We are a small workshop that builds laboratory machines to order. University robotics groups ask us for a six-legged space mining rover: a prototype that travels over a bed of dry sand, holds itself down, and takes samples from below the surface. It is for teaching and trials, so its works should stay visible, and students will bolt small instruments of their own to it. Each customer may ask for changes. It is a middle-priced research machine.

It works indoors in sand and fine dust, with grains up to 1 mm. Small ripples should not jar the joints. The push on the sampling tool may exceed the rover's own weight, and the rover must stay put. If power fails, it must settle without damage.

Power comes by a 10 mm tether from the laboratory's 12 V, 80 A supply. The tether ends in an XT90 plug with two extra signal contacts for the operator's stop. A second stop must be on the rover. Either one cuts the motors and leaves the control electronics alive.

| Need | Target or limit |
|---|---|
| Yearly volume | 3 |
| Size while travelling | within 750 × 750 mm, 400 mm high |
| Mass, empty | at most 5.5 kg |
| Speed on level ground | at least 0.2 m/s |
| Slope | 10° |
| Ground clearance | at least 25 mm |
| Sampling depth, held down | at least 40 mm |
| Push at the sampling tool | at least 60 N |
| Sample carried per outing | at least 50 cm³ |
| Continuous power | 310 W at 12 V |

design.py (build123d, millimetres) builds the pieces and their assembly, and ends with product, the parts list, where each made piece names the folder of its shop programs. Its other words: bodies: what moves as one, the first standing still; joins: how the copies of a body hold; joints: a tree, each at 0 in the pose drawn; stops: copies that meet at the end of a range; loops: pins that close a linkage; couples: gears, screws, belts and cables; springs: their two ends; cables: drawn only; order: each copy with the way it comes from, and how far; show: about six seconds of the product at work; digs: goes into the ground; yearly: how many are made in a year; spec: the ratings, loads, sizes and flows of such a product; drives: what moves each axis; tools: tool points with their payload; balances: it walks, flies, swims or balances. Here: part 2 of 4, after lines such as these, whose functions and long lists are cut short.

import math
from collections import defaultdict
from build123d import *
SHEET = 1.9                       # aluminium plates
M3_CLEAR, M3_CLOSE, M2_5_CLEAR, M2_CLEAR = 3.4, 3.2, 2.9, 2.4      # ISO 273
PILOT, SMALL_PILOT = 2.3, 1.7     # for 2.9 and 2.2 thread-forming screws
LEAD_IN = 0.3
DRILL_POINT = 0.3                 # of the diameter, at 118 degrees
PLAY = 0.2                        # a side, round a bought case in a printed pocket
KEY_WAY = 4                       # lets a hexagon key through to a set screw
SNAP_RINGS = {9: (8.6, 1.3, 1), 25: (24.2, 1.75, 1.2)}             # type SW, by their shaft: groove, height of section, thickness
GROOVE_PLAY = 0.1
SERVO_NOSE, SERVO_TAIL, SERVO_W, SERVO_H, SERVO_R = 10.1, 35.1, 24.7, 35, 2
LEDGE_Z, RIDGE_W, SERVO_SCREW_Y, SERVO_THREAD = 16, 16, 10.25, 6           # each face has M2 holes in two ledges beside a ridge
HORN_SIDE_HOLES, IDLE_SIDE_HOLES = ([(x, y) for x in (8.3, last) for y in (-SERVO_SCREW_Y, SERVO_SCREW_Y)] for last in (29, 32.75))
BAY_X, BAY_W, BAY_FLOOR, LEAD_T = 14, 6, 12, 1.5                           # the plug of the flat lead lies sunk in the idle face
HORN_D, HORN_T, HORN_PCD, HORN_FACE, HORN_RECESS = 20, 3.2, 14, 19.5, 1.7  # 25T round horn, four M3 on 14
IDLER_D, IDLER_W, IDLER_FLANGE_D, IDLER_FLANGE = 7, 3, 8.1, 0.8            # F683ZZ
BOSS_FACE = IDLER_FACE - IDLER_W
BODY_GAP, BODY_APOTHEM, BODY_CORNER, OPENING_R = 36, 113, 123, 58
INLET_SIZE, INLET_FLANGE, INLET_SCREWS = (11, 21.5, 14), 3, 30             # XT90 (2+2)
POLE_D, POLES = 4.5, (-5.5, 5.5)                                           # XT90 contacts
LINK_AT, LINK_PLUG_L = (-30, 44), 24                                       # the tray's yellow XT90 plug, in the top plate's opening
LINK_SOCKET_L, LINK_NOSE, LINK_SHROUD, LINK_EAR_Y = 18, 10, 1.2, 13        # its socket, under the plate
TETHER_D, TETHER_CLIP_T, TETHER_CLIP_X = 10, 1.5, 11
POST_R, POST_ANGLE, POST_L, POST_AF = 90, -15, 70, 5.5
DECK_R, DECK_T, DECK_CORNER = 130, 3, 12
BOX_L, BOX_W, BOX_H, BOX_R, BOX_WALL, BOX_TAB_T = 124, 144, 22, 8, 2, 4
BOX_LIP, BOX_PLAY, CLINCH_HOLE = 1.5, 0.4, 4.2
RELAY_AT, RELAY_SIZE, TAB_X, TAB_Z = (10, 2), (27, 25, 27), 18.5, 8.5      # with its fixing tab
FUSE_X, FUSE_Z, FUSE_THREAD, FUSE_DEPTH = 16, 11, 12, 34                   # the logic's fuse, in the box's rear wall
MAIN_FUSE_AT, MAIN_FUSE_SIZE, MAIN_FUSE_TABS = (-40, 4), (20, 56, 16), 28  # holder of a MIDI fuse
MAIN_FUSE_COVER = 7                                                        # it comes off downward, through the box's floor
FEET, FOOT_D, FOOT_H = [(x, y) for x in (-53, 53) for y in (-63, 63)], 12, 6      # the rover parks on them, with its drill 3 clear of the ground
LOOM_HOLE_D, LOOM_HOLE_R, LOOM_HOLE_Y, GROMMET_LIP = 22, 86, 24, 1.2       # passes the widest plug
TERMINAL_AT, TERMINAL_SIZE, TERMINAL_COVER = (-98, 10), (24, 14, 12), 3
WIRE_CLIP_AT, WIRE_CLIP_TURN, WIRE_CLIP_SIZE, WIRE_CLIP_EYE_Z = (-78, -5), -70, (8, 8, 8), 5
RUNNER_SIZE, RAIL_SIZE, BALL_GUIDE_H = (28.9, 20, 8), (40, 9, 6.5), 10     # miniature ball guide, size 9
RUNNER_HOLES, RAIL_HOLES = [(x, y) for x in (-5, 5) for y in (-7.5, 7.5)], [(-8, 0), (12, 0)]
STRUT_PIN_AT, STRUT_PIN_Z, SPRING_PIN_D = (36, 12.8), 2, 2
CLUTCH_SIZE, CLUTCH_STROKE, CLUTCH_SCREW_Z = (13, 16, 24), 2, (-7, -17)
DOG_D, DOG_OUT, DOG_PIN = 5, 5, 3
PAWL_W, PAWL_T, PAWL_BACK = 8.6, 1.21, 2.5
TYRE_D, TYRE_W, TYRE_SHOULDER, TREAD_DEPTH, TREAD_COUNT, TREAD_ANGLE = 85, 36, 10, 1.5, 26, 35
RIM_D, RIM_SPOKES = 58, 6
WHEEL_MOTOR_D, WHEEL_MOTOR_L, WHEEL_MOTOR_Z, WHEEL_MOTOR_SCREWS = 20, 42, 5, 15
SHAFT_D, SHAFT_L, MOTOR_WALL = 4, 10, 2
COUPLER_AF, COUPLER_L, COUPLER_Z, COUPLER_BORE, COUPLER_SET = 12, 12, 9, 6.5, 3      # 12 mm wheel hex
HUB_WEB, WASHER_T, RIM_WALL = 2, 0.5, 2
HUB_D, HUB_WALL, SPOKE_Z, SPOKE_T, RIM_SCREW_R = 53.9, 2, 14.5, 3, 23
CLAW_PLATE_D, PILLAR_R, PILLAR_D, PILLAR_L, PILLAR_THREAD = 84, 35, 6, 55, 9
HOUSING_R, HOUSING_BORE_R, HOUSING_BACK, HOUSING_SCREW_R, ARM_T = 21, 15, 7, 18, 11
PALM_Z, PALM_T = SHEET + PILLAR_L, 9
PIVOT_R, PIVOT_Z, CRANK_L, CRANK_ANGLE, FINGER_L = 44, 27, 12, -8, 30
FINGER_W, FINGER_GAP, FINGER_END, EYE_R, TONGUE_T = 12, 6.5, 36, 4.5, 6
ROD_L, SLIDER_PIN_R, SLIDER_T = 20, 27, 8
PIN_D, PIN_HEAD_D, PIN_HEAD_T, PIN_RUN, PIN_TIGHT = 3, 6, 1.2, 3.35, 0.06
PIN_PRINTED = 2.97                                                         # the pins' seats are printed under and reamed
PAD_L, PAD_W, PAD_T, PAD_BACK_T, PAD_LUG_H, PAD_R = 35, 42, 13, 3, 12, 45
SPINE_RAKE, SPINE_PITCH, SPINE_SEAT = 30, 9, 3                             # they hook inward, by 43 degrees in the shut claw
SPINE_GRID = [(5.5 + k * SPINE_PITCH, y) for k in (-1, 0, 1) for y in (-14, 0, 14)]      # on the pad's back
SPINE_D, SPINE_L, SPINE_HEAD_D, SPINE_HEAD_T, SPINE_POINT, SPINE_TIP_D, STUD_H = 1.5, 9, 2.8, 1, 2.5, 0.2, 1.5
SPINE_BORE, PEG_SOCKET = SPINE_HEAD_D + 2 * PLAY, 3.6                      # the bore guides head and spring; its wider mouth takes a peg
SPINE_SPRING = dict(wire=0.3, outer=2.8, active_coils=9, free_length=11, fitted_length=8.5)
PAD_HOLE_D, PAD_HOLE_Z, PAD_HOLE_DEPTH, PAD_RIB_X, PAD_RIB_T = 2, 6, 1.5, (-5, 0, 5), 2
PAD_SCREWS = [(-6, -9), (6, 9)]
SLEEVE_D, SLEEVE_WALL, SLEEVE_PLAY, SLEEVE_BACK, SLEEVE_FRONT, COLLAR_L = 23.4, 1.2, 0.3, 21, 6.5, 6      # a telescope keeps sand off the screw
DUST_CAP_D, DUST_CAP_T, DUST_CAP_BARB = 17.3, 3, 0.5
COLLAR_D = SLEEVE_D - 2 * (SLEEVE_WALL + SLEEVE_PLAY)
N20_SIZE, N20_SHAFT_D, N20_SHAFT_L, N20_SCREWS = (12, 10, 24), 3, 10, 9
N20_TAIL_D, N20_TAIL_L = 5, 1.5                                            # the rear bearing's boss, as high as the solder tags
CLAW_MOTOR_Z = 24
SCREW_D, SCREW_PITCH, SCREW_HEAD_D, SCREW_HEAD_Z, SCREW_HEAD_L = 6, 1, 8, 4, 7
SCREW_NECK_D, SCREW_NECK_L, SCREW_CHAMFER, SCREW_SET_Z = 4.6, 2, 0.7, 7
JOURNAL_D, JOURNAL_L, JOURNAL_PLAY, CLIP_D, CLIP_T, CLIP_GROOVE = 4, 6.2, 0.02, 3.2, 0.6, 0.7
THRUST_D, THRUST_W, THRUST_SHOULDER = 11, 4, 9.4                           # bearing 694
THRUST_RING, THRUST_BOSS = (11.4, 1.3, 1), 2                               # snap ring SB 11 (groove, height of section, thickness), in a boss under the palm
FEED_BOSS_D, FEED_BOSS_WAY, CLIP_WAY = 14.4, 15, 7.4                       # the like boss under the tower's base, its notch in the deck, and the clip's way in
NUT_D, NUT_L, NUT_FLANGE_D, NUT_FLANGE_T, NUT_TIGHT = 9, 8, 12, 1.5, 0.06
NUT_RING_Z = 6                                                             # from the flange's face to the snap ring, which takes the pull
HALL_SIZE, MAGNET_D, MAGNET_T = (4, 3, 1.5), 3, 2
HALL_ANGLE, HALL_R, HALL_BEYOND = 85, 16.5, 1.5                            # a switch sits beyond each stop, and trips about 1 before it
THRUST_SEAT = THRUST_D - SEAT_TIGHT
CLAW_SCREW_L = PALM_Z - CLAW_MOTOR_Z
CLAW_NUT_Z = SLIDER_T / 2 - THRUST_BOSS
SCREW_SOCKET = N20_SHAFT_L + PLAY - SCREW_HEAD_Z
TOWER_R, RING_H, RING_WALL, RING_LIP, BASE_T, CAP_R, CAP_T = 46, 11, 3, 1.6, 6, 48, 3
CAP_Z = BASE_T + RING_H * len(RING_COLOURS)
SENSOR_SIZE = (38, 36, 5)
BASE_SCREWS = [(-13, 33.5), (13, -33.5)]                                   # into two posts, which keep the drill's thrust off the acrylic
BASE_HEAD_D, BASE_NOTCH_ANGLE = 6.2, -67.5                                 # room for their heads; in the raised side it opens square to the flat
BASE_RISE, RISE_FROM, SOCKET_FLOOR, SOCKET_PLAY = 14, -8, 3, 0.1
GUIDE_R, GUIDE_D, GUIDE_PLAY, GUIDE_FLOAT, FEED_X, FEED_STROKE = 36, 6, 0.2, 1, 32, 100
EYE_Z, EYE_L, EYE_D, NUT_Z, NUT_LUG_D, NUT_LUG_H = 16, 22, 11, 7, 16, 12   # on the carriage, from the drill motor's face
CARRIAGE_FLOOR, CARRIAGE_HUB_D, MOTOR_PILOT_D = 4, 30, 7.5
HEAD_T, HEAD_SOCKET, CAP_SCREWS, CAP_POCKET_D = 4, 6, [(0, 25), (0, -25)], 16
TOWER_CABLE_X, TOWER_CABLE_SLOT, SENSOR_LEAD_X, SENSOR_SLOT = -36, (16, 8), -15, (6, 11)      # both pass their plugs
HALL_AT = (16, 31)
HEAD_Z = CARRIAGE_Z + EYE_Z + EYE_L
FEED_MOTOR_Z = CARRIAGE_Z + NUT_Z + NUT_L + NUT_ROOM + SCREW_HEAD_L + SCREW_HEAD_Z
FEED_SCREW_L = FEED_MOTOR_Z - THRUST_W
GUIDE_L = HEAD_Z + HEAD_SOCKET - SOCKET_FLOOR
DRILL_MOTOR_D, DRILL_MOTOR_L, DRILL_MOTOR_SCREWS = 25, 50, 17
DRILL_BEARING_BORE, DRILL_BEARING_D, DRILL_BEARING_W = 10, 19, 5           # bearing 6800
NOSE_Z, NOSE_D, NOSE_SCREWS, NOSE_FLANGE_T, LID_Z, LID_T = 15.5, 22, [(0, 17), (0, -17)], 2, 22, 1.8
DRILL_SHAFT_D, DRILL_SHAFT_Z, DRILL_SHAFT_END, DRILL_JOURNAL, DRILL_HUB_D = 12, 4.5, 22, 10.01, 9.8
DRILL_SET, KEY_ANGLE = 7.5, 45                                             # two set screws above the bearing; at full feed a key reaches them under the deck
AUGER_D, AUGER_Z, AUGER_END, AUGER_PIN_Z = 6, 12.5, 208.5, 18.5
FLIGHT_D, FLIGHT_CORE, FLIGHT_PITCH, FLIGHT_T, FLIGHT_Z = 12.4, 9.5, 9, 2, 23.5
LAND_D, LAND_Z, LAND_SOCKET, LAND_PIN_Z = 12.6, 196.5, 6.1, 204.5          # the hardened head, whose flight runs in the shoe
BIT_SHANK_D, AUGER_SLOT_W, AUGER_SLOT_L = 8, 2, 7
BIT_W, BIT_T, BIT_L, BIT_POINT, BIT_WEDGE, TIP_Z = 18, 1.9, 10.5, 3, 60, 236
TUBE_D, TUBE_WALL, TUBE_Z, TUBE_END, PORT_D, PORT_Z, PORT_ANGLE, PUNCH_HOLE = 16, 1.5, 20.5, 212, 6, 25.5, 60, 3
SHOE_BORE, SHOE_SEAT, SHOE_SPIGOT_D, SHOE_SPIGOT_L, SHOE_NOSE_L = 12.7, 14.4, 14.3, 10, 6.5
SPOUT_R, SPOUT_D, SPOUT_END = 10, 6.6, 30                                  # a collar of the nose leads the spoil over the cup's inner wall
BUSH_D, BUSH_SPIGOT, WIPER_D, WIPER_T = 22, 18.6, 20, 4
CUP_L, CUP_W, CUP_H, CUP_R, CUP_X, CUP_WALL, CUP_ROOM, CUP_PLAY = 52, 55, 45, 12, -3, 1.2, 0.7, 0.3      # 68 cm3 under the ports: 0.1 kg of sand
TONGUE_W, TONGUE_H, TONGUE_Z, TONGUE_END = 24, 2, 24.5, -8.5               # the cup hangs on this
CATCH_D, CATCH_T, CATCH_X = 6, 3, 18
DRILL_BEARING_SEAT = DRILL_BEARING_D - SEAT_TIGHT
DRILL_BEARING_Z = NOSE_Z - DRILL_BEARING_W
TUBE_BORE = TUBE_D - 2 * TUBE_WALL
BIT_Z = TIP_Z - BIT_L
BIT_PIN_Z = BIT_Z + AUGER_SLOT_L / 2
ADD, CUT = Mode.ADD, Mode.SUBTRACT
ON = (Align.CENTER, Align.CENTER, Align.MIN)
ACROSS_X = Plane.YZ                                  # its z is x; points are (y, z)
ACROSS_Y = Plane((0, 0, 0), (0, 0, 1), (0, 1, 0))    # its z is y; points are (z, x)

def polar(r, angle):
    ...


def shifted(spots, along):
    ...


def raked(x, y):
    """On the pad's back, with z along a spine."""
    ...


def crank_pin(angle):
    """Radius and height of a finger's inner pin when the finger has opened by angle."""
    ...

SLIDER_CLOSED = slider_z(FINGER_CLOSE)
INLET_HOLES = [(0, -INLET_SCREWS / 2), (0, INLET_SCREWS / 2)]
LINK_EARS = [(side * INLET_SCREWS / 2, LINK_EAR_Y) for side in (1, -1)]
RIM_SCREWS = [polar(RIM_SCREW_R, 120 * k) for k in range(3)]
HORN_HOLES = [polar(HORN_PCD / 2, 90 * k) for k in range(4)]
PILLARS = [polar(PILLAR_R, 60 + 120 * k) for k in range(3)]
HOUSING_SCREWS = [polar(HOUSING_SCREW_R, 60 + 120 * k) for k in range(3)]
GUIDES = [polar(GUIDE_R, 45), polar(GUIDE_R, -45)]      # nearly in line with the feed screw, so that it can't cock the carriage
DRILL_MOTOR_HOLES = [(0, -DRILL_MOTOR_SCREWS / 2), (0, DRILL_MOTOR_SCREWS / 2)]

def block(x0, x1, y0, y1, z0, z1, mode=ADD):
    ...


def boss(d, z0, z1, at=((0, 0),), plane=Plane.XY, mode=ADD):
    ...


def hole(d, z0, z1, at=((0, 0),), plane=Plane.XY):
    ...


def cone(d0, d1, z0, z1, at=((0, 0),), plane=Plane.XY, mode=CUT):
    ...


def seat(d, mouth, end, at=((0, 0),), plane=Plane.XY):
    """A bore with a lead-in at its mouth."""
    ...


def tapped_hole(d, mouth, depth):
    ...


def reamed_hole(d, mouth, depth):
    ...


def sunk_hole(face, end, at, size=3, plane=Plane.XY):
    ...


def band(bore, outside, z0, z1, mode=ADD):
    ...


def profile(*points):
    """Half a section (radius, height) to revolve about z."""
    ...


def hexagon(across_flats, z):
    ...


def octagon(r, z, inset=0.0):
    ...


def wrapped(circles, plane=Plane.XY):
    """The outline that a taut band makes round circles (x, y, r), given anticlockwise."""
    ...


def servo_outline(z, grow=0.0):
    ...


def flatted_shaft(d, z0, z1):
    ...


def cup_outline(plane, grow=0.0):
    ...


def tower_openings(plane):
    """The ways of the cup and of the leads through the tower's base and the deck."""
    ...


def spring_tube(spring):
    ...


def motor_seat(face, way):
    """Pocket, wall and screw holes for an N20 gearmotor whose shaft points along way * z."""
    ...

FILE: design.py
def make_claw_housing():
    """Holds the motor, guides the slider in three slots and carries the fingers' pivots on three arms."""
    with BuildPart() as arm:
        block(0, PIVOT_R + 4, -FINGER_W / 2, FINGER_W / 2, HOUSING_BACK, HOUSING_BACK + ARM_T)
        chamfer(arm.edges().filter_by(Axis.Y).group_by(Axis.X)[-1].sort_by(Axis.Z)[0], 5)
        block(PIVOT_R - 4, PIVOT_R + 4, -TONGUE_T / 2, TONGUE_T / 2, HOUSING_BACK + ARM_T, PIVOT_Z)
        boss(8, -TONGUE_T / 2, TONGUE_T / 2, [(PIVOT_Z, PIVOT_R)], ACROSS_Y)
        hole(PIN_RUN, -TONGUE_T / 2, TONGUE_T / 2, [(PIVOT_Z, PIVOT_R)], ACROSS_Y)
    with BuildPart() as housing:
        boss(2 * HOUSING_R, HOUSING_BACK, PALM_Z)
        with PolarLocations(0, 3):
            add(arm.part)
        seat(2 * HOUSING_BORE_R, PALM_Z, SLIDER_CLOSED - SLIDER_T / 2)
        hole(SLEEVE_D + 2 * SLEEVE_PLAY, CLAW_MOTOR_Z + MOTOR_WALL, PALM_Z)
        band(COLLAR_D, SLEEVE_D + 2 * SLEEVE_PLAY, SLIDER_CLOSED - SLIDER_T / 2 - SLEEVE_BACK - 1, CLAW_MOTOR_Z + MOTOR_WALL, CUT)
        hole(3, HOUSING_BACK, CLAW_MOTOR_Z - 6, [polar((COLLAR_D + SLEEVE_D) / 4 + 0.5, 30 + 120 * k) for k in range(3)])      # what passes the sleeve drains here
        with BuildSketch(Plane.XY.offset(SLIDER_CLOSED - SLIDER_T / 2)):
            with PolarLocations(HOUSING_R, 3):
                Rectangle(HOUSING_R, FINGER_W + 2 * PLAY)
        extrude(amount=PALM_Z, mode=CUT)
        motor_seat(CLAW_MOTOR_Z, 1)
        seat(SMALL_PILOT, PALM_Z, PALM_Z - 7, HOUSING_SCREWS)
        hole(4, 0, -HOUSING_R, [(0, CLAW_MOTOR_Z + SCREW_SET_Z)], ACROSS_X)      # reaches the set screw
        with BuildSketch(Plane.XY.offset(HOUSING_BACK)):                # groove for the end switches and their lead
            with Locations(Rot(0, 0, HALL_ANGLE) * Pos(HALL_R + 4, 0)):
                Rectangle(8, HALL_SIZE[0] + 2 * PLAY)
        extrude(amount=PALM_Z, mode=CUT)
    return housing.part


def make_palm():
    """A shoulder takes the bearing's thrust as the claw closes, and a snap ring as it opens."""
    groove_d, _, ring_t = THRUST_RING
    with BuildPart() as palm:
        with BuildSketch():
            Circle(HOUSING_R + 1)
            with PolarLocations(PILLAR_R / 2, 3, 60):
                SlotCenterToCenter(PILLAR_R, 12)
        extrude(amount=PALM_T)
        chamfer(palm.edges().group_by(Axis.Z)[-1], 1)
        boss(COLLAR_D, -THRUST_BOSS, 0)
        seat(THRUST_SEAT, -THRUST_BOSS, THRUST_W)
        hole(groove_d, -ring_t - GROOVE_PLAY, 0)
        hole(THRUST_SHOULDER, THRUST_W, PALM_T)
        extrude(wrapped([(0, 0, CLIP_WAY / 2), (5, 0, CLIP_WAY / 2)], Plane.XY.offset(THRUST_W)), PALM_T, mode=CUT)      # way in for the clip
        seat(DUST_CAP_D + PLAY, PALM_T, PALM_T - DUST_CAP_T)
        hole(DUST_CAP_D + 2 * DUST_CAP_BARB, PALM_T - DUST_CAP_T, PALM_T - DUST_CAP_T + 1 + PLAY)
        band(COLLAR_D, SLEEVE_D + 2 * SLEEVE_PLAY, 0, SLEEVE_FRONT + SLEEVE_PLAY, CUT)
        band(COLLAR_D - 2 * SLEEVE_WALL, COLLAR_D, -COLLAR_L, 0)
        hole(M3_CLOSE, 0, PALM_T, PILLARS)
        hole(6.4, 4, PALM_T, PILLARS)
        hole(2.4, 0, PALM_T, HOUSING_SCREWS)
        hole(4.8, 3.5, PALM_T, HOUSING_SCREWS)
    return palm.part


def make_slider():
    with BuildPart() as arm:
        block(0, SLIDER_PIN_R, -FINGER_W / 2, FINGER_W / 2, -3.6, 3.6)
        boss(7.2, -FINGER_W / 2, FINGER_W / 2, [(0, SLIDER_PIN_R)], ACROSS_Y)
        block(SLIDER_PIN_R - 4.5, PIVOT_R, -FINGER_GAP / 2, FINGER_GAP / 2, -SLIDER_T, SLIDER_T, CUT)
        hole(PIN_PRINTED, -FINGER_W / 2, FINGER_W / 2, [(0, SLIDER_PIN_R)], ACROSS_Y)
    with BuildPart() as slider:
        boss(2 * (HOUSING_BORE_R - 0.3), -SLIDER_T / 2, SLIDER_T / 2)
        chamfer(slider.edges().filter_by(GeomType.CIRCLE), LEAD_IN)
        with PolarLocations(0, 3):
            add(arm.part)
        band(SLEEVE_D - 2 * SLEEVE_WALL, SLEEVE_D, -SLIDER_T / 2 - SLEEVE_BACK, SLIDER_T / 2 + SLEEVE_FRONT)
        band(COLLAR_D - 2 * (SLEEVE_WALL + SLEEVE_PLAY), SLEEVE_D - 2 * SLEEVE_WALL, SLIDER_T / 2 - COLLAR_L - SLEEVE_PLAY, SLIDER_T / 2, CUT)
        band(NUT_FLANGE_D, SLEEVE_D, -SLIDER_T / 2 - 2, -SLIDER_T / 2)
        hole(COLLAR_D, CLAW_NUT_Z, SLIDER_T / 2)                        # room for the palm's boss
        seat(NUT_FLANGE_D + 0.4, CLAW_NUT_Z, CLAW_NUT_Z - NUT_FLANGE_T)
        hole(NUT_FLANGE_D + 0.4, -SLIDER_T / 2 - 2, CLAW_NUT_Z - NUT_RING_Z)      # room for the nut's snap ring
        hole(NUT_D, -SLIDER_T / 2, SLIDER_T / 2)
        hole(MAGNET_D + 0.2, HOUSING_BORE_R - 0.5 - MAGNET_T, HOUSING_BORE_R, plane=Plane.YZ.rotated((0, 0, HALL_ANGLE)))
    return slider.part


def make_finger_rod():
    with BuildPart() as rod:
        with BuildSketch():
            SlotCenterPoint((ROD_L / 2, 0), (ROD_L, 0), 6.8)
        extrude(amount=TONGUE_T)
        hole(PIN_RUN, 0, TONGUE_T, [(0, 0), (ROD_L, 0)])
    return rod.part


def make_finger():
    """A bell crank of two cheeks about its pivot: x outward, y toward the pad, z along the pins."""
    r, z = crank_pin(0)
    inner, half = (r - PIVOT_R, z - PIVOT_Z), FINGER_W / 2
    with BuildPart() as finger:
        extrude(wrapped([(0, 0, EYE_R), (0, FINGER_L, EYE_R), (*inner, 3.8)]), half, both=True)
        block(-EYE_R, EYE_R, FINGER_L, FINGER_END, -half, half)
        block(-2 * CRANK_L, EYE_R, -CRANK_L, FINGER_END, -FINGER_GAP / 2, FINGER_GAP / 2, CUT)
        block(-1, EYE_R, 8, FINGER_L - EYE_R - PLAY, -FINGER_GAP / 2, FINGER_GAP / 2)
        hole(PIN_PRINTED, -half, half, [(0, 0), (0, FINGER_L), inner])
    return finger.part


def make_finger_pin():
    r = (PIN_D + PIN_TIGHT) / 2
    with BuildPart() as pin:                                            # knurled under its head
        revolve(profile((0, -FINGER_W), (r - LEAD_IN, -FINGER_W), (r, LEAD_IN - FINGER_W), (r, 0), (PIN_HEAD_D / 2, 0),
                        (PIN_HEAD_D / 2, PIN_HEAD_T - LEAD_IN), (PIN_HEAD_D / 2 - LEAD_IN, PIN_HEAD_T), (0, PIN_HEAD_T)), Axis.Z)
    return pin.part


def make_pad_back():
    """Its pegs seat the springs in the pad's bores; its lug meets the fingertip, and its tenon sits in it. z = 0 lies on the pad."""
    x, shoulder = PIVOT_R - PAD_R, -PAD_BACK_T - PAD_LUG_H
    pin = shoulder - FINGER_END + FINGER_L
    with BuildPart() as back:
        with BuildSketch():
            RectangleRounded(PAD_L, PAD_W, 2.5)
        extrude(amount=-PAD_BACK_T)
        chamfer(back.edges().group_by(Axis.Z)[0], 2)
        block(-9, 9, -3.5, 3.5, shoulder + 4, -PAD_BACK_T)
        block(x - 6, x + 6, -FINGER_W / 2, FINGER_W / 2, shoulder, shoulder + 4)
        for rib in PAD_RIB_X:
            block(x + rib - PAD_RIB_T / 2, x + rib + PAD_RIB_T / 2, -FINGER_W / 2, FINGER_W / 2, shoulder + 4, -PAD_BACK_T)
        block(x - 4, x + 4, -TONGUE_T / 2, TONGUE_T / 2, pin - EYE_R, shoulder)
        hole(PIN_PRINTED, -TONGUE_T / 2, TONGUE_T / 2, [(pin, x)], ACROSS_Y)
        hole(2.4, -PAD_BACK_T, 0, PAD_SCREWS)
        for at in SPINE_GRID:
            boss(SPINE_HEAD_D, -0.9, SPINE_SEAT, plane=raked(*at))
    return back.part


def make_pad():
    with BuildPart() as pad:
        with BuildSketch():
            RectangleRounded(PAD_L, PAD_W, 2.5)
        extrude(amount=PAD_T)
        chamfer(pad.edges().group_by(Axis.Z)[-1], 0.8)
        cone(5.4, 4.2, PAD_T, PAD_T + STUD_H, shifted(SPINE_GRID, -(PAD_T + STUD_H) * math.tan(math.radians(SPINE_RAKE))), mode=ADD)
        with BuildSketch(*[raked(*at).offset(PAD_T - 2) for at in shifted(SPINE_GRID[3:], -SPINE_PITCH / 2)]):      # pockets that let sand aside
            RectangleRounded(2.8, 5, 1)
        extrude(amount=PAD_T, mode=CUT)
        for at in SPINE_GRID:
            hole(PEG_SOCKET, -PEG_SOCKET / 2, SPINE_SEAT, plane=raked(*at))
            cone(PEG_SOCKET, SPINE_BORE, SPINE_SEAT, SPINE_SEAT + 2 * LEAD_IN, plane=raked(*at))
            hole(SPINE_BORE, SPINE_SEAT, SPINE_SEAT + SPINE_SPRING["fitted_length"] + SPINE_HEAD_T, plane=raked(*at))
            hole(SPINE_D + 2 * PLAY, 0, 2 * PAD_T, plane=raked(*at))
        seat(SMALL_PILOT, 0, 7.5, PAD_SCREWS)
        hole(PAD_HOLE_D, -PAD_L / 2, PAD_HOLE_DEPTH - PAD_L / 2, [(0, PAD_HOLE_Z)], ACROSS_X)
    return pad.part


def make_spine():
    r = SPINE_D / 2
    with BuildPart() as spine:
        revolve(profile((0, -SPINE_HEAD_T), (SPINE_HEAD_D / 2, -SPINE_HEAD_T), (SPINE_HEAD_D / 2, 0), (r, 0),
                        (r, SPINE_L - SPINE_POINT), (SPINE_TIP_D / 2, SPINE_L), (0, SPINE_L)), Axis.Z)
    return spine.part


def make_spine_spring():
    return spring_tube(SPINE_SPRING)


def lead_screw(length):
    """From the motor's face: a head with a set screw, a neck, the M6 thread, a journal with a clip groove."""
    head, neck, major = SCREW_HEAD_Z + SCREW_HEAD_L, SCREW_NECK_D / 2, SCREW_D / 2
    journal, clip, end = (JOURNAL_D - JOURNAL_PLAY) / 2, length + THRUST_W, length + JOURNAL_L
    with BuildPart() as screw:
        revolve(profile((0, SCREW_HEAD_Z), (SCREW_HEAD_D / 2, SCREW_HEAD_Z), (SCREW_HEAD_D / 2, head), (neck, head), (neck, head + SCREW_NECK_L),
                        (major, head + SCREW_NECK_L), (major, length - SCREW_CHAMFER), (major - SCREW_CHAMFER, length), (journal, length), (journal, clip),
                        (CLIP_D / 2, clip), (CLIP_D / 2, clip + CLIP_GROOVE), (journal, clip + CLIP_GROOVE), (journal, end - LEAD_IN), (journal - LEAD_IN, end), (0, end)), Axis.Z)
        reamed_hole(N20_SHAFT_D, SCREW_HEAD_Z, SCREW_SOCKET)
        hole(2, 0, SCREW_HEAD_D / 2, [(0, SCREW_SET_Z)], ACROSS_X)          # M2
    return screw.part


def make_claw_screw():
    return lead_screw(CLAW_SCREW_L)


def make_feed_screw():
    return lead_screw(FEED_SCREW_L)


def make_drive_nut():
    """Its flange takes the thrust one way and a snap ring the other; the knurl only keeps it from turning."""
    r, tail, (groove_d, _, ring_t) = (NUT_D + NUT_TIGHT) / 2, NUT_D / 2, SNAP_RINGS[NUT_D]
    with BuildPart() as nut:                                            # M6 inside, knurled outside
        revolve(profile((SCREW_D / 2, 0), (NUT_FLANGE_D / 2, 0), (NUT_FLANGE_D / 2, -NUT_FLANGE_T), (r, -NUT_FLANGE_T), (r, -NUT_RING_Z), (tail, -NUT_RING_Z),
                        (tail, LEAD_IN - NUT_L), (tail - LEAD_IN, -NUT_L), (SCREW_D / 2, -NUT_L)), Axis.Z)
        band(groove_d, NUT_FLANGE_D, -NUT_RING_Z - ring_t - GROOVE_PLAY, -NUT_RING_Z, CUT)
    return nut.part


# ---- Tower and sampler
def ring_lip(z):
    """The lip that centres the next ring."""
    extrude(octagon(TOWER_R, z, RING_WALL / 2 + PLAY), RING_LIP)


def make_tower_ring():
    with BuildPart() as ring:
        extrude(octagon(TOWER_R, 0), RING_H)
        chamfer(ring.edges().group_by(Axis.Z)[0] + ring.edges().group_by(Axis.Z)[-1], LEAD_IN)
        ring_lip(RING_H)
        extrude(octagon(TOWER_R, 0, RING_WALL), RING_H + RING_LIP, mode=CUT)
        extrude(octagon(TOWER_R, 0, RING_WALL / 2), RING_LIP + PLAY, mode=CUT)
        loft([octagon(TOWER_R, RING_LIP + PLAY, RING_WALL / 2), octagon(TOWER_R, RING_LIP + PLAY + 2, RING_WALL)], mode=CUT)
    return ring.part


def hall_pocket(z, way):
    """A groove for an end switch and its lead."""
    x, y = HALL_AT
    block(RISE_FROM, x + HALL_SIZE[0] / 2 + PLAY, y - HALL_SIZE[1] / 2 - PLAY, y + HALL_SIZE[1] / 2 + PLAY, z, z + way * (HALL_SIZE[2] + PLAY), CUT)


def make_tower_base():
    """A ring round the cup's way; its raised side holds the guide rods in deep sockets, and stops the carriage.

    A shoulder takes the feed bearing's thrust as the drill goes in, and a snap ring as it is pulled out.
    """
    feed, lug, (groove_d, _, ring_t) = [(FEED_X, 0)], NUT_LUG_D / 2 + 0.5, THRUST_RING
    with BuildPart() as base:
        extrude(octagon(TOWER_R, BASE_T, RING_WALL + PLAY), BASE_RISE - BASE_T)
        block(-TOWER_R, RISE_FROM, -TOWER_R, TOWER_R, BASE_T, BASE_RISE, CUT)
        with BuildSketch(Plane.XY.offset(BASE_T)):
            with Locations(Pos(*BASE_SCREWS[1]) * Rot(0, 0, BASE_NOTCH_ANGLE)):
                Rectangle(BASE_HEAD_D, BASE_HEAD_D, align=(Align.MIN, Align.CENTER))
        extrude(amount=BASE_RISE - BASE_T, mode=CUT)
        extrude(octagon(TOWER_R, 0), BASE_T)
        ring_lip(BASE_T)
        extrude(tower_openings(Plane.XY), BASE_RISE, mode=CUT)
        extrude(wrapped([(0, 0, lug), (FEED_X, 0, lug)], Plane.XY.offset(BASE_T - 0.5)), BASE_RISE, mode=CUT)
        seat(GUIDE_D + SOCKET_PLAY, BASE_RISE, SOCKET_FLOOR, GUIDES)
        sunk_hole(0, SOCKET_FLOOR, GUIDES)
        hole(M3_CLEAR, 0, BASE_T, BASE_SCREWS)
        hole(BASE_HEAD_D, BASE_T, BASE_RISE, BASE_SCREWS)
        boss(FEED_BOSS_D, -DECK_T, 0, feed)
        chamfer(base.edges().group_by(Axis.Z)[0], 0.5)
        block(FEED_X, TOWER_R, -CLIP_WAY / 2, CLIP_WAY / 2, -DECK_T, 0, CUT)
        seat(THRUST_SEAT, -DECK_T, THRUST_W, feed)
        hole(groove_d, -ring_t - GROOVE_PLAY, 0, feed)
        hole(THRUST_SHOULDER, THRUST_W, BASE_T, feed)
        hall_pocket(BASE_RISE, -1)
    return base.part


def make_tower_cap():
    with BuildPart() as cap:
        extrude(octagon(CAP_R, 0), CAP_T)
        chamfer(cap.edges().group_by(Axis.Z)[-1], 0.5)
        extrude(octagon(TOWER_R, 0, RING_WALL / 2), RING_LIP + PLAY, mode=CUT)
        extrude(octagon(TOWER_R, 0, RING_WALL + 0.5), RING_LIP + PLAY)
        hole(M3_CLOSE, 0, CAP_T, CAP_SCREWS)
        hole(CAP_POCKET_D, 0, RING_LIP + PLAY, [(0, 0), (FEED_X, 0)])   # over the motors' tails
        with BuildSketch():
            with Locations((SENSOR_LEAD_X, 0)):
                RectangleRounded(*SENSOR_SLOT, 1)
        extrude(amount=CAP_T, mode=CUT)
    return cap.part


def make_guide_rod():
    with BuildPart() as rod:
        boss(GUIDE_D, 0, GUIDE_L)
        tapped_hole(3, 0, PILLAR_THREAD)
        tapped_hole(3, GUIDE_L, -PILLAR_THREAD)
    return rod.part

def make_carriage():
    """z = 0 is the drill motor's face. One eye is round and the other a slot, so the rods' spacing needn't be exact."""
    top, lug, (slot_x, slot_y) = EYE_Z + EYE_L, NUT_LUG_D / 2, GUIDES[1]
    lug_z, flange, bore = NUT_Z + NUT_L - NUT_RING_Z, NUT_Z + NUT_L - NUT_FLANGE_T, GUIDE_D + GUIDE_PLAY
    with BuildPart() as carriage:
        boss(CARRIAGE_HUB_D, -NOSE_Z, top)
        boss(8, -NOSE_Z, 0, NOSE_SCREWS)
        boss(EYE_D, EYE_Z, top, GUIDES)
        for start, end in (((0, 0), GUIDES[0]), ((0, 0), GUIDES[1]), (GUIDES[0], HALL_AT)):
            extrude(wrapped([(*start, 3), (*end, 3)], Plane.XY.offset(EYE_Z)), EYE_L)
        extrude(wrapped([(0, 0, lug), (FEED_X, 0, lug)], Plane.XY.offset(lug_z)), NUT_LUG_H)
        seat(DRILL_MOTOR_D + 2 * PLAY, top, 0)
        hole(MOTOR_PILOT_D, -CARRIAGE_FLOOR, 0)
        seat(DRILL_BEARING_SEAT, -NOSE_Z, -DRILL_BEARING_Z)
        hole(DRILL_BEARING_D - 2.5, -NOSE_Z, -CARRIAGE_FLOOR)
        hole(7, -NOSE_Z, -CARRIAGE_FLOOR, DRILL_MOTOR_HOLES)
        sunk_hole(-CARRIAGE_FLOOR, 0, DRILL_MOTOR_HOLES)
        for angle in (KEY_ANGLE, -KEY_ANGLE):
            hole(KEY_WAY, 0, CARRIAGE_HUB_D / 2, [(0, -DRILL_SET)], ACROSS_X.rotated((0, 0, angle)))
        seat(PILOT, -NOSE_Z, 9 - NOSE_Z, NOSE_SCREWS)
        hole(NUT_FLANGE_D + 2 * PLAY, flange, top, [(FEED_X, 0)])
        seat(NUT_D, flange, lug_z, [(FEED_X, 0)])
        seat(bore, EYE_Z, top, GUIDES[:1])
        extrude(wrapped([(slot_x, slot_y + side * GUIDE_FLOAT / 2, bore / 2) for side in (1, -1)], Plane.XY.offset(EYE_Z)), EYE_L, mode=CUT)
        for face, depth in ((EYE_Z, MAGNET_T + PLAY), (top, -MAGNET_T - PLAY)):
            hole(MAGNET_D + PLAY, face, face + depth, [HALL_AT])
    return carriage.part


def make_feed_head():
    """Joins the guide rods round the drill motor; the feed motor hangs in it, and the cap is screwed to its two posts."""
    face, top = FEED_MOTOR_Z - HEAD_Z, CAP_Z - HEAD_Z
    outline = [(FEED_X, 0, 9), (*GUIDES[0], EYE_D / 2), (*HALL_AT, 4.2), *((*at, 4.5) for at in CAP_SCREWS), (*GUIDES[1], EYE_D / 2)]
    with BuildPart() as head:
        extrude(wrapped(outline), HEAD_T)
        boss(18, face - MOTOR_WALL, 0, [(FEED_X, 0)])
        with Locations((FEED_X, 0)):
            motor_seat(face, -1)
        hole(DRILL_MOTOR_D + 2, 0, HEAD_T)
        boss(EYE_D, HEAD_T, HEAD_SOCKET + SOCKET_FLOOR, GUIDES)
        seat(GUIDE_D + SOCKET_PLAY, 0, HEAD_SOCKET, GUIDES)
        hole(M3_CLEAR, HEAD_SOCKET, top, GUIDES)
        boss(8, HEAD_T, top, CAP_SCREWS)
        seat(PILOT, top, top - 8, CAP_SCREWS)
        hall_pocket(0, 1)
    return head.part


def make_drill_shaft():
    """Its shoulder puts the thrust on a ball bearing. Once that is home, two set screws above it clamp the motor's shaft, one on the flat."""
    hub, journal, r = DRILL_HUB_D / 2, DRILL_JOURNAL / 2, DRILL_SHAFT_D / 2
    with BuildPart() as shaft:
        revolve(profile((SHAFT_D / 2, DRILL_SHAFT_Z), (hub - LEAD_IN, DRILL_SHAFT_Z), (hub, DRILL_SHAFT_Z + LEAD_IN), (hub, DRILL_BEARING_Z - LEAD_IN),
                        (journal, DRILL_BEARING_Z), (journal, NOSE_Z), (r, NOSE_Z), (r, DRILL_SHAFT_END), (SHAFT_D / 2, DRILL_SHAFT_END)), Axis.Z)
        reamed_hole(AUGER_D, DRILL_SHAFT_END, AUGER_Z - DRILL_SHAFT_END)
        hole(3, 0, r, [(0, DRILL_SET)], ACROSS_X)                       # M3
        hole(3, 0, r, [(DRILL_SET, 0)], ACROSS_Y)
        hole(SPRING_PIN_D, -r, r, [(0, AUGER_PIN_Z)], ACROSS_X)
    return shaft.part


def make_auger():
    """The auger's steel stem. Cross pins hold it in the shaft and in the head, so it turns either way."""
    r = (AUGER_D - JOURNAL_PLAY) / 2                                    # bar to h9
    with BuildPart() as stem:
        boss(2 * r, AUGER_Z, AUGER_END)
        hole(SPRING_PIN_D, -r, r, [(0, AUGER_PIN_Z)], ACROSS_X)
        hole(SPRING_PIN_D, -r, r, [(LAND_PIN_Z, 0)], ACROSS_Y)
    return stem.part


def flighted(d, z0, z1):
    """A length of the auger's core, with its part of the one right-handed flight that runs from the ports to the bit."""
    root, first, last = FLIGHT_CORE / 2 - 0.4, max(0, math.floor((z0 - FLIGHT_T - FLIGHT_Z) / FLIGHT_PITCH)), math.ceil((z1 - FLIGHT_Z) / FLIGHT_PITCH)
    with BuildPart() as turn:
        with BuildLine() as path:
            Helix(FLIGHT_PITCH, FLIGHT_PITCH, root)
        sweep(profile((root, 0), (d / 2, 0), (d / 2, FLIGHT_T), (root, FLIGHT_T)), path.line, is_frenet=True)
    with BuildPart() as auger:
        boss(FLIGHT_CORE, z0 - 2 * FLIGHT_PITCH, z1 + 2 * FLIGHT_PITCH)
        with Locations(*[(0, 0, FLIGHT_Z + k * FLIGHT_PITCH) for k in range(first, last)]):
            add(turn.part)
        hole(2 * d, z0 - 2 * FLIGHT_PITCH, z0)
        hole(2 * d, z1, z1 + 2 * FLIGHT_PITCH)
    return auger.part


def make_auger_flight():
    """A sleeve that is bonded to the stem in line with the head's flight. It only lifts the spoil, and runs clear of the tube."""
    with BuildPart() as flight:
        add(flighted(FLIGHT_D, DRILL_SHAFT_END + 0.5, LAND_Z))
        hole(AUGER_D + PLAY, 0, LAND_Z)
    return flight.part


def make_auger_head():
    """Takes the cuttings in, and holds the bit in its slot. The ground rim of its flight is the auger's lower journal."""
    r, end = FLIGHT_CORE / 2, BIT_Z + AUGER_SLOT_L
    with BuildPart() as head:
        add(flighted(LAND_D, LAND_Z, BIT_Z))
        boss(BIT_SHANK_D, BIT_Z, end)
        block(-r, r, -AUGER_SLOT_W / 2, AUGER_SLOT_W / 2, BIT_Z, end, CUT)
        hole(LAND_SOCKET, LAND_Z, AUGER_END + 0.5)
        cone(LAND_SOCKET, 0, AUGER_END + 0.5, AUGER_END + 0.5 + DRILL_POINT * LAND_SOCKET)
        hole(SPRING_PIN_D, -LAND_D, LAND_D, [(LAND_PIN_Z, 0), (BIT_PIN_Z, 0)], ACROSS_Y)
    return head.part


def bit_blank():
    half, shoulder = BIT_W / 2, BIT_L - BIT_POINT
    with BuildPart() as blank:
        with BuildSketch():
            Polygon((-half, 0), (half, 0), (half, shoulder), (0, BIT_L), (-half, shoulder), align=None)
        extrude(amount=BIT_T)
        hole(SPRING_PIN_D, 0, BIT_T, [(0, BIT_PIN_Z - BIT_Z)])
    return blank.part


def make_drill_bit():
    """A spade bit with its point toward +y; each lip is relieved behind the face that leads. It cuts 1 a side wider than the tube."""
    lean = math.degrees(math.atan2(BIT_POINT, BIT_W / 2))
    with BuildPart() as bit:
        add(bit_blank())
        for lip in (Pos(0, BIT_L, 0), Pos(0, BIT_L, BIT_T) * Rot(0, 180, 0)):
            split(bisect_by=Plane(lip * Rot(0, 0, -lean) * Rot(-BIT_WEDGE, 0, 0)), keep=Keep.BOTTOM)
    return bit.part


def spoil_ports(d):
    for angle in (PORT_ANGLE, -PORT_ANGLE):
        hole(d, 0, SPOUT_R + 1, [(0, PORT_Z)], ACROSS_X.rotated((0, 0, angle)))


def cup_slot(r, z):
    """Round the tube, and out through the cup's back."""
    with BuildSketch(Plane.XY.offset(z)) as slot:
        Circle(r)
        Rectangle(CUP_L / 2 - CUP_X, 2 * r, align=(Align.MAX, Align.CENTER))
    return slot.sketch


def make_sample_tube():
    with BuildPart() as tube:
        band(TUBE_BORE, TUBE_D, TUBE_Z, TUBE_END)
        hole(SHOE_SEAT, TUBE_END - SHOE_SPIGOT_L - PLAY, TUBE_END)
        spoil_ports(PORT_D)
    return tube.part


def make_tube_shoe():
    """The tube's hardened mouth, and the bush of the auger's head; z = 0 lies on the tube's end."""
    bore, spigot, r = SHOE_BORE / 2, SHOE_SPIGOT_D / 2, TUBE_D / 2
    with BuildPart() as shoe:
        revolve(profile((bore, -SHOE_SPIGOT_L), (spigot - LEAD_IN, -SHOE_SPIGOT_L), (spigot, LEAD_IN - SHOE_SPIGOT_L), (spigot, 0), (r, 0),
                        (r, SHOE_NOSE_L - 2 * LEAD_IN), (r - 2 * LEAD_IN, SHOE_NOSE_L), (bore, SHOE_NOSE_L)), Axis.Z)
    return shoe.part


def make_drill_nose():
    """Under the carriage: it keeps the bearing in, holds the tube, and is the lid under which the cup slides. Its collar has a spout at each port."""
    back, lid, flange = CUP_X - CUP_L / 2, LID_Z - LID_T, NOSE_Z + NOSE_FLANGE_T
    with BuildPart() as nose:
        block(back, TONGUE_END, -TONGUE_W / 2, TONGUE_W / 2, TONGUE_Z, TONGUE_Z + TONGUE_H)
        chamfer(nose.edges().filter_by(Axis.Z).group_by(Axis.X)[-1], 1)
        extrude(cup_slot(SPOUT_R, LID_Z), SPOUT_END - LID_Z)
        extrude(cup_outline(Plane.XY.offset(lid)), LID_T)
        boss(NOSE_D, NOSE_Z, lid)
        extrude(wrapped([(*at, 4.5) for at in NOSE_SCREWS], Plane.XY.offset(NOSE_Z)), lid - NOSE_Z)
        boss(CATCH_D + 3, LID_Z - CATCH_T - 1, lid, [(CATCH_X, 0)])
        hole(TUBE_BORE + 1, NOSE_Z, TUBE_Z)
        seat(TUBE_D + PLAY, SPOUT_END, TUBE_Z)
        spoil_ports(SPOUT_D)
        hole(M3_CLOSE, NOSE_Z, flange, NOSE_SCREWS)
        hole(6.2, flange, LID_Z, NOSE_SCREWS)
        hole(CATCH_D + PLAY, LID_Z - CATCH_T, LID_Z, [(CATCH_X, 0)])
        hole(PUNCH_HOLE, -NOSE_D / 2, NOSE_D / 2, [(0, AUGER_PIN_Z)], ACROSS_X.rotated((0, 0, -KEY_ANGLE)))      # to drive the pin out and change the auger
    return nose.part


def make_sample_cup():
    """Straddles the tube; its inner wall ends under the nose's spouts. At full feed it hangs between the decks, and is pulled off toward +x against a magnet."""
    back, rim, gap = CUP_X - CUP_L / 2, LID_Z + PLAY, TUBE_D / 2 + CUP_PLAY
    groove, sill = TONGUE_W / 2 + CUP_PLAY, SPOUT_END + PLAY
    with BuildPart() as cup:
        extrude(cup_outline(Plane.XY.offset(rim)), CUP_H)
        chamfer(cup.edges().group_by(Axis.Z)[-1], 0.8)
        extrude(cup_outline(Plane.XY.offset(rim), -CUP_WALL), CUP_H - CUP_WALL, mode=CUT)
        extrude(cup_slot(gap + CUP_WALL, sill), rim + CUP_H - CUP_WALL - sill)
        block(back, TONGUE_END + 2, -groove - CUP_WALL, groove + CUP_WALL, rim, sill + CUP_WALL)
        block(back, TONGUE_END + PLAY, -groove, groove, TONGUE_Z, TONGUE_Z + TONGUE_H + 2 * PLAY, CUT)
        extrude(cup_slot(SPOUT_R + CUP_PLAY, rim), sill - rim, mode=CUT)
        extrude(cup_slot(gap, rim), CUP_H, mode=CUT)
        block(CATCH_X - CATCH_D / 2 - 1.5, back + CUP_L, -CATCH_D / 2 - 1.5, CATCH_D / 2 + 1.5, rim, rim + CATCH_T + CUP_WALL)
        hole(CATCH_D + PLAY, rim, rim + CATCH_T, [(CATCH_X, 0)])
    return cup.part


def make_tube_bush():
    """Stands between the body's plates, guides the tube, and holds the felt that wipes it."""
    with BuildPart() as bush:
        boss(BUSH_D, 0, BODY_GAP)
        boss(BUSH_SPIGOT, BODY_GAP, BODY_GAP + SHEET)
        hole(TUBE_D + 0.6, 0, BODY_GAP + SHEET)
        hole(WIPER_D, 0, WIPER_T)
    return bush.part


# ---- Bought parts
def make_servo_case():
    with BuildPart() as case:
        extrude(servo_outline(-LEDGE_Z), 2 * LEDGE_Z)
        block(BAY_X - BAY_W / 2, SERVO_TAIL, -RIDGE_W / 2, RIDGE_W / 2, -SERVO_H / 2, SERVO_H / 2)
        block(BAY_X - BAY_W / 2, BAY_X + BAY_W / 2, -SERVO_W, SERVO_W, -SERVO_H, -BAY_FLOOR, CUT)
        boss(8, 0.5 - BOSS_FACE, -LEDGE_Z)
        boss(4.2, -BOSS_FACE, -LEDGE_Z)
        hole(3, -BOSS_FACE, 7 - BOSS_FACE)
        hole(6.05, LEDGE_Z - 8, LEDGE_Z)
        hole(9, LEDGE_Z - 8, LEDGE_Z - 5.9)
        for side, spots in ((1, HORN_SIDE_HOLES), (-1, IDLE_SIDE_HOLES)):
            hole(2, side * LEDGE_Z, side * (LEDGE_Z - SERVO_THREAD), spots)
    return case.part


def make_servo_horn():
    with BuildPart() as horn:
        boss(HORN_D, HORN_FACE - HORN_T, HORN_FACE)
        boss(6, LEDGE_Z - 6, HORN_FACE - HORN_T)
        boss(8.8, LEDGE_Z - 7.95, LEDGE_Z - 5.95)
        hole(3, HORN_FACE - HORN_T, HORN_FACE, HORN_HOLES)
        hole(5.9, HORN_FACE - HORN_RECESS, HORN_FACE)
        hole(3, HORN_FACE - HORN_RECESS - SERVO_THREAD, HORN_FACE)
    return horn.part


def ring(bore, outside, width):
    with BuildPart() as part:
        boss(outside, 0, width)
        hole(bore, 0, width)
    return part.part


def make_idler_inner():
    return ring(3, 4.3, IDLER_W)


def make_idler_outer():
    with BuildPart() as outer:
        boss(IDLER_D, 0, IDLER_W)
        boss(IDLER_FLANGE_D, IDLER_W - IDLER_FLANGE, IDLER_W)
        hole(4.36, 0, IDLER_W)
        hole(6, 0, 0.3)
        hole(6, IDLER_W - 0.3, IDLER_W)
    return outer.part


def outer_ring(bore, outside, width):
    """Of a ball bearing, with its sunk seals."""
    with BuildPart() as outer:
        add(ring(bore + 0.06, outside, width))
        hole(outside - 1.8, 0, 0.3)
        hole(outside - 1.8, width - 0.3, width)
    return outer.part


def rail_section(play):
    _, width, height = RAIL_SIZE
    with BuildSketch(ACROSS_X) as section:
        Rectangle(width + 2 * play, height + play, align=(Align.CENTER, Align.MIN))
        with Locations((-width / 2, height - 2), (width / 2, height - 2)):
            Circle(0.8 - play, mode=CUT)
    return section.sketch


def make_strut_rail():
    with BuildPart() as rail:
        extrude(rail_section(0), RAIL_SIZE[0] / 2, both=True)
        hole(4, 0, RAIL_SIZE[2], RAIL_HOLES)
    return rail.part


def make_strut_runner():
    with BuildPart() as runner:
        with Locations((0, 0, BALL_GUIDE_H - RUNNER_SIZE[2])):
            Box(*RUNNER_SIZE, align=ON)
        extrude(rail_section(0.02), RUNNER_SIZE[0], both=True, mode=CUT)
        hole(3, BALL_GUIDE_H - 3, BALL_GUIDE_H, RUNNER_HOLES)
    return runner.part


def round_gearmotor(d, length, screw_d, screw_pitch):
    with BuildPart() as motor:
        boss(d, -length, 0)
        boss(7, 0, 1.5)
        hole(SHAFT_D + 0.05, -6, 1.5)
        hole(screw_d, -1.5 * screw_d, 0, [(0, y) for y in (-screw_pitch / 2, screw_pitch / 2)])
    return motor.part


def make_wheel_motor():
    return round_gearmotor(WHEEL_MOTOR_D, WHEEL_MOTOR_L, 2.5, WHEEL_MOTOR_SCREWS)


def make_drill_motor():
    return round_gearmotor(DRILL_MOTOR_D, DRILL_MOTOR_L, 3, DRILL_MOTOR_SCREWS)


def make_motor_shaft():
    with BuildPart() as shaft:
        flatted_shaft(SHAFT_D, -6, SHAFT_L)
    return shaft.part


def make_screw_motor():
    with BuildPart() as motor:
        block(-N20_SIZE[0] / 2, N20_SIZE[0] / 2, -N20_SIZE[1] / 2, N20_SIZE[1] / 2, -N20_SIZE[2], 0)
        fillet(motor.edges().filter_by(Axis.Z), 1.5)
        boss(4, 0, 0.7)
        boss(N20_TAIL_D, -N20_SIZE[2] - N20_TAIL_L, -N20_SIZE[2])
        hole(N20_SHAFT_D + 0.05, -6, 0.7)
        hole(1.6, -2.5, 0, [(-N20_SCREWS / 2, 0), (N20_SCREWS / 2, 0)])
    return motor.part


def make_screw_motor_shaft():
    with BuildPart() as shaft:
        flatted_shaft(N20_SHAFT_D, -6, N20_SHAFT_L)
    return shaft.part


def make_clutch_coil():
    """Its nose is at z = 0; the dog leaves toward +z."""
    x, y, length = CLUTCH_SIZE
    with BuildPart() as coil:
        block(-x / 2, x / 2, -y / 2, y / 2, -length, 0)
        hole(DOG_D + 0.1, -16, 0)
        hole(DOG_D + 2, -16, -13 + CLUTCH_STROKE)
        hole(2, x / 2 - 2.5, x / 2, [(0, z) for z in CLUTCH_SCREW_Z], ACROSS_X)
    return coil.part


def make_clutch_dog():
    """The solenoid's plunger, with its clevis."""
    with BuildPart() as dog:
        boss(DOG_D, -16, DOG_OUT)
        boss(DOG_D + 1.8, -16, -13)
        block(-DOG_D, DOG_D, -0.7, 0.7, DOG_PIN - PAWL_BACK - PLAY, DOG_OUT, CUT)
        hole(SPRING_PIN_D, -DOG_D, DOG_D, [(DOG_PIN, 0)], ACROSS_Y)
    return dog.part


def make_rim():
    face, hub = TYRE_W / 2, COUPLER_Z + COUPLER_L
    with BuildPart() as rim:
        boss(RIM_D, -face, face)
        hole(RIM_D - 2 * RIM_WALL, -face, face)
        with BuildSketch(Plane.XY.offset(SPOKE_Z)):
            with PolarLocations(RIM_D / 4, RIM_SPOKES):
                Rectangle(RIM_D / 2 - 2, 7)
        extrude(amount=SPOKE_T)
        hole(M2_CLEAR, SPOKE_Z, SPOKE_Z + SPOKE_T, RIM_SCREWS)
        boss(19, hub - 6, hub + HUB_WEB)
        chamfer(rim.edges().group_by(Axis.Z)[-1], 2)
        extrude(hexagon(COUPLER_AF + 0.1, hub), -10, mode=CUT)
        hole(4.2, hub, hub + HUB_WEB)
    return rim.part


def tyre_section(inset):
    with BuildSketch(Plane.XZ) as section:
        with Locations((RIM_D / 2, 0)):
            Rectangle((TYRE_D - RIM_D) / 2 - inset, TYRE_W - 2 * inset, align=(Align.MIN, Align.CENTER))
        fillet(section.vertices().group_by(Axis.X)[-1], TYRE_SHOULDER - inset)
    return section.sketch


def make_tyre():
    with BuildPart() as chevron:
        with BuildSketch(Plane.YZ.offset(TYRE_D / 2 - 7)):
            for side in (1, -1):
                with Locations(Pos(0, side * 11.5) * Rot(0, 0, side * (90 - TREAD_ANGLE))):
                    Rectangle(21, 2)
        extrude(amount=8)
    with BuildPart() as tyre:
        revolve(tyre_section(0), Axis.Z)
        with PolarLocations(0, TREAD_COUNT):
            add(chevron.part, mode=CUT)
        hole(TYRE_D + 1, -1, 1)
        revolve(tyre_section(TREAD_DEPTH), Axis.Z)
    return tyre.part


def make_deck_post():
    with BuildPart() as post:
        extrude(hexagon(POST_AF, 0), POST_L)
        hole(3, 0, PILLAR_THREAD)
        hole(3, POST_L - PILLAR_THREAD, POST_L)
    return post.part


def make_tilt_sensor():
    x, y, z = SENSOR_SIZE
    with BuildPart() as sensor:
        with BuildSketch():
            RectangleRounded(x, y, 2)
        extrude(amount=z)
        with BuildSketch(Plane.XY.offset(z)):
            RectangleRounded(x - 12, y - 14, 1)
        extrude(amount=-1.5, mode=CUT)
    return sensor.part


def make_terminal_block():
    x, y, z = TERMINAL_SIZE
    with BuildPart() as terminal:
        block(0.5 - x / 2, x / 2, 0.5 - y / 2, y / 2 - 0.5, 0, z)
        block(-x / 2, x / 2, -y / 2, y / 2, z - TERMINAL_COVER, z)
        chamfer(terminal.edges().group_by(Axis.Z)[-1], 0.8)
        hole(3, x / 2 - 6, x / 2, [(along, z / 2) for along in (-5, 0, 5)], ACROSS_X)
    return terminal.part


def make_wire_clip():
    with BuildPart() as clip:
        Box(*WIRE_CLIP_SIZE, align=ON)
        chamfer(clip.edges().group_by(Axis.Z)[-1], 0.8)
        hole(4, -WIRE_CLIP_SIZE[0], WIRE_CLIP_SIZE[0], [(0, WIRE_CLIP_EYE_Z)], ACROSS_X)
        block(-WIRE_CLIP_SIZE[0], WIRE_CLIP_SIZE[0], 0, WIRE_CLIP_SIZE[1], WIRE_CLIP_EYE_Z - 0.7, WIRE_CLIP_EYE_Z + 0.7, CUT)
    return clip.part


def make_fuse_holder():
    """Its flange lies on z = 0, and the cap that takes the fuse looks toward +z."""
    r = FUSE_THREAD / 2
    with BuildPart() as holder:
        revolve(profile((0, -FUSE_DEPTH), (r - 1, -FUSE_DEPTH), (r - 1, -10), (r, -10), (r, 0), (r + 1.5, 0), (r + 1.5, 2), (r, 2), (r, 9), (r - 1, 10), (0, 10)), Axis.Z)
    return holder.part


def make_relay():
    length, width, height = RELAY_SIZE
    with BuildPart() as case:
        block(TAB_X - 5 - length, TAB_X - 5, -width / 2, width / 2, 0, height)
        block(TAB_X - 5, TAB_X + 4, -5, 5, TAB_Z, TAB_Z + 1.5)
        hole(M3_CLOSE, TAB_Z, TAB_Z + 1.5, [(TAB_X, 0)])
    return case.part


def make_main_fuse():
    """Hangs by its tabs, with its cover flush in the tray's floor at z = 0."""
    (width, length, height), reach, tab = MAIN_FUSE_SIZE, MAIN_FUSE_TABS / 2, BOX_WALL + TAB_Z
    with BuildPart() as holder:
        Box(width, length, MAIN_FUSE_COVER, align=ON)
        Box(width - 2, length, height, align=ON)
        block(-reach - 4, reach + 4, -5, 5, tab, tab + 1.5)
        hole(M3_CLOSE, tab, tab + 1.5, [(-reach, 0), (reach, 0)])
        block(-4, 4, length / 2 - 2, length / 2, 0, 1.5, CUT)           # to prise the cover off
    return holder.part


def link_block(y0, y1, inset=0.0, mode=ADD):
    """A length of an XT90 housing that lies along y, under z = 0."""
    height, width, _ = INLET_SIZE
    block(inset - width / 2, width / 2 - inset, y0, y1, inset - height, -inset, mode)


def make_tray_socket():
    with BuildPart() as socket:
        link_block(0, LINK_SOCKET_L)
        link_block(-LINK_NOSE, 0, LINK_SHROUD + 0.1)
        extrude(wrapped([(*at, 4) for at in LINK_EARS]), -INLET_FLANGE)
        hole(M3_CLOSE, -INLET_FLANGE, 0, LINK_EARS)
        seat(POLE_D, -LINK_NOSE, 0, [(-INLET_SIZE[0] / 2, x) for x in POLES], ACROSS_Y)
    return socket.part


def make_tray_plug():
    with BuildPart() as housing:
        link_block(-LINK_PLUG_L, 0, PLAY)
        chamfer(housing.edges().filter_by(Axis.Y), 0.8)
        link_block(-LINK_NOSE, 0, LINK_SHROUD, CUT)
        boss(POLE_D, -LINK_NOSE, -1, [(-INLET_SIZE[0] / 2, x) for x in POLES], ACROSS_Y)
    return housing.part


def make_power_inlet():
    x, y, depth = INLET_SIZE
    with BuildPart() as inlet:
        with BuildSketch():
            RectangleRounded(x + 2, INLET_SCREWS + 8, 3)
        extrude(amount=INLET_FLANGE)
        block(-x / 2, x / 2, -y / 2, y / 2, -depth, 0)
        block(1 - x / 2, x / 2 - 1, 1 - y / 2, y / 2 - 1, -8, INLET_FLANGE, CUT)
        boss(POLE_D, -8, 2, [(0, y) for y in POLES])
        boss(1, -8, 0, [(-2, 0), (2, 0)])
        hole(M3_CLOSE, 0, INLET_FLANGE, INLET_HOLES)
    return inlet.part


def make_tether_clip():
    loop = [(TETHER_D / 2 + TETHER_CLIP_T, TETHER_CLIP_X)]
    with BuildPart() as clip:
        block(-4.5, TETHER_CLIP_X, -4.5, 4.5, 0, TETHER_CLIP_T)
        boss(TETHER_D + 2, -4.5, 4.5, loop, ACROSS_Y)
        hole(TETHER_D, -4.5, 4.5, loop, ACROSS_Y)
        hole(M3_CLEAR, 0, TETHER_CLIP_T)
    return clip.part


def make_foot():
    with BuildPart() as foot:
        cone(FOOT_D - 2, FOOT_D, -FOOT_H, 0, mode=ADD)
    return foot.part


def make_dust_cap():
    with BuildPart() as cap:
        boss(DUST_CAP_D, 0, DUST_CAP_T)
        cone(DUST_CAP_D, DUST_CAP_D + 2 * DUST_CAP_BARB, 0, 1, mode=ADD)
        hole(DUST_CAP_D - 1.2, 0, DUST_CAP_T - 0.6)
    return cap.part


def make_stop_button():
    with BuildPart() as button:
        revolve(profile((0, -24), (7, -24), (7, -12), (8, -12), (8, 0), (10, 0), (10, 4), (5, 4), (5, 8), (12, 8), (12, 13), (8, 16), (0, 16)), Axis.Z)
    return button.part


def panel_nut(d):
    with BuildPart() as nut:
        extrude(hexagon(d + 2, 0), 3)
        hole(d, 0, 3)
    return nut.part


def make_lock_nut():
    with BuildPart() as nut:
        extrude(hexagon(5.5, 0), 2.4)
        cone(5.2, 4.4, 2.4, 4, mode=ADD)
        hole(3, 0, 4)
    return nut.part


def make_clinch_nut():
    with BuildPart() as nut:
        boss(6.3, 0, 1.5)
        boss(CLINCH_HOLE, -0.9, 0)
        hole(3, -0.9, 1.5)
    return nut.part


def make_hall_switch():
    with BuildPart() as switch:
        Box(*HALL_SIZE, align=ON)
    return switch.part


def make_clip():
    with BuildPart() as clip:
        add(ring(CLIP_D, 7, CLIP_T))
        block(0, 4, -1.35, 1.35, 0, CLIP_T, CUT)
    return clip.part


def snap_ring(bore, height, thickness):
    with BuildPart() as clip:
        add(ring(bore, bore + 2 * height, thickness))
        block(0, bore, -1, 1, 0, thickness, CUT)
    return clip.part


def make_thrust_snap_ring():
    groove_d, height, thickness = THRUST_RING
    return snap_ring(groove_d - 2 * height, height, thickness)


def make_grommet():
    r, lip = LOOM_HOLE_D / 2, GROMMET_LIP
    with BuildPart() as grommet:
        revolve(profile((r - lip, -lip), (r + lip, -lip), (r + lip, 0), (r, 0), (r, SHEET), (r + lip, SHEET), (r + lip, SHEET + lip), (r - lip, SHEET + lip)), Axis.Z)
    return grommet.part


def spring_pin(d, length):
    with BuildPart() as pin:
        add(plain_cylinder(d, length))
        hole(0.6 * d, 0, length)
        block(0, d, -0.1, 0.1, 0, length, CUT)
    return pin.part


def plain_cylinder(d, length):
    with BuildPart() as part:
        boss(d, 0, length)
        chamfer(part.edges().filter_by(GeomType.CIRCLE), 0.2)
    return part.part


def screw(kind, d, length):
    """Button (ISO 7380), cap (ISO 4762), pan (ISO 7045), countersunk (ISO 10642), set (ISO 4026) or thread-forming screw."""
    r, tip = d / 2, 0.12 * d
    shank = [(0, -length), (r - tip, -length), (r, tip - length)]
    head = {"button": [(r, 0), (0.95 * d, 0), (0.95 * d, 0.08 * d), (0.86 * d, 0.22 * d), (0.39 * d, 0.55 * d), (0, 0.55 * d)],
            "cap": [(r, 0), (0.917 * d, 0), (0.917 * d, 0.9 * d), (0.83 * d, d), (0, d)],
            "pan": [(r, 0), (d, 0), (d, 0.36 * d), (0.6 * d, 0.8 * d), (0, 0.8 * d)],
            "tapping": [(r, 0), (0.95 * d, 0), (0.95 * d, 0.48 * d), (0.62 * d, 0.83 * d), (0, 0.83 * d)],
            "sunk": [(r, -0.62 * d), (1.12 * d, 0), (0, 0)], "set": [(r, 0), (0, 0)]}[kind]
    if kind == "tapping":
        shank = [(0, -length), (0.1 * d, -length), (r, 0.8 * d - length)]
    with BuildPart() as part:
        revolve(profile(*shank, *head), Axis.Z)
        if kind in ("pan", "tapping"):
            with BuildSketch(Plane.XY.offset(head[-1][1])):
                Rectangle(d, d / 4)
                Rectangle(d / 4, d)
            extrude(amount=-d / 2, mode=CUT)
        else:
            extrude(hexagon(d / 2 if kind == "set" else 2 * d / 3, head[-1][1]), -0.36 * d, mode=CUT)
    return part.part


# ---- Where each copy stands, what it moves with, and the order of assembly
places, bodies = defaultdict(list), defaultdict(list, frame=[])
order, joins, joints, stops, loops, couples, springs, drives, cables, tools = ([] for _ in range(10))
X, Y, Z = (1, 0, 0), (0, 1, 0), (0, 0, 1)
FLIP = Rot(180, 0, 0)
SERVO_DRIVE = {"rated": 1.0, "peak": 2.9, "speed": 270, "brake": False}
LIFT_DRIVE = {**SERVO_DRIVE, "rated": 1.6, "peak": 4.9}
SCREW_DRIVE = {"rated": 70, "peak": 150, "speed": 3.7}      # 0.05 N m at 220 rpm, through an M6 screw of 23 % efficiency
CLAW_DRIVE = {"rated": 140, "peak": 300, "speed": 1.8}      # 0.1 N m at 110 rpm, through the same screw
# Screws in metal get medium thread locker, except those that pass the acrylic deck; lead screws, guide rods and racks get dry PTFE lubricant.
# Until the claws have gripped, the controller holds the feed to 25 N by its current.


def point(frame, x=0, y=0, z=0):
    return [round(v, 4) for v in (frame * Pos(x, y, z)).position]


def way(frame, direction):
    return [round(v, 6) for v in (frame * Pos(*direction)).position - frame.position]


def facing(frame, x, y, z, direction):
    """A place in frame whose z points along direction."""
    return frame * Plane((x, y, z), z_dir=direction).location


def copy_of(piece, body, place):
    places[piece].append(place)
    bodies[body].append(f"{piece}-{len(places[piece])}")
    return bodies[body][-1]
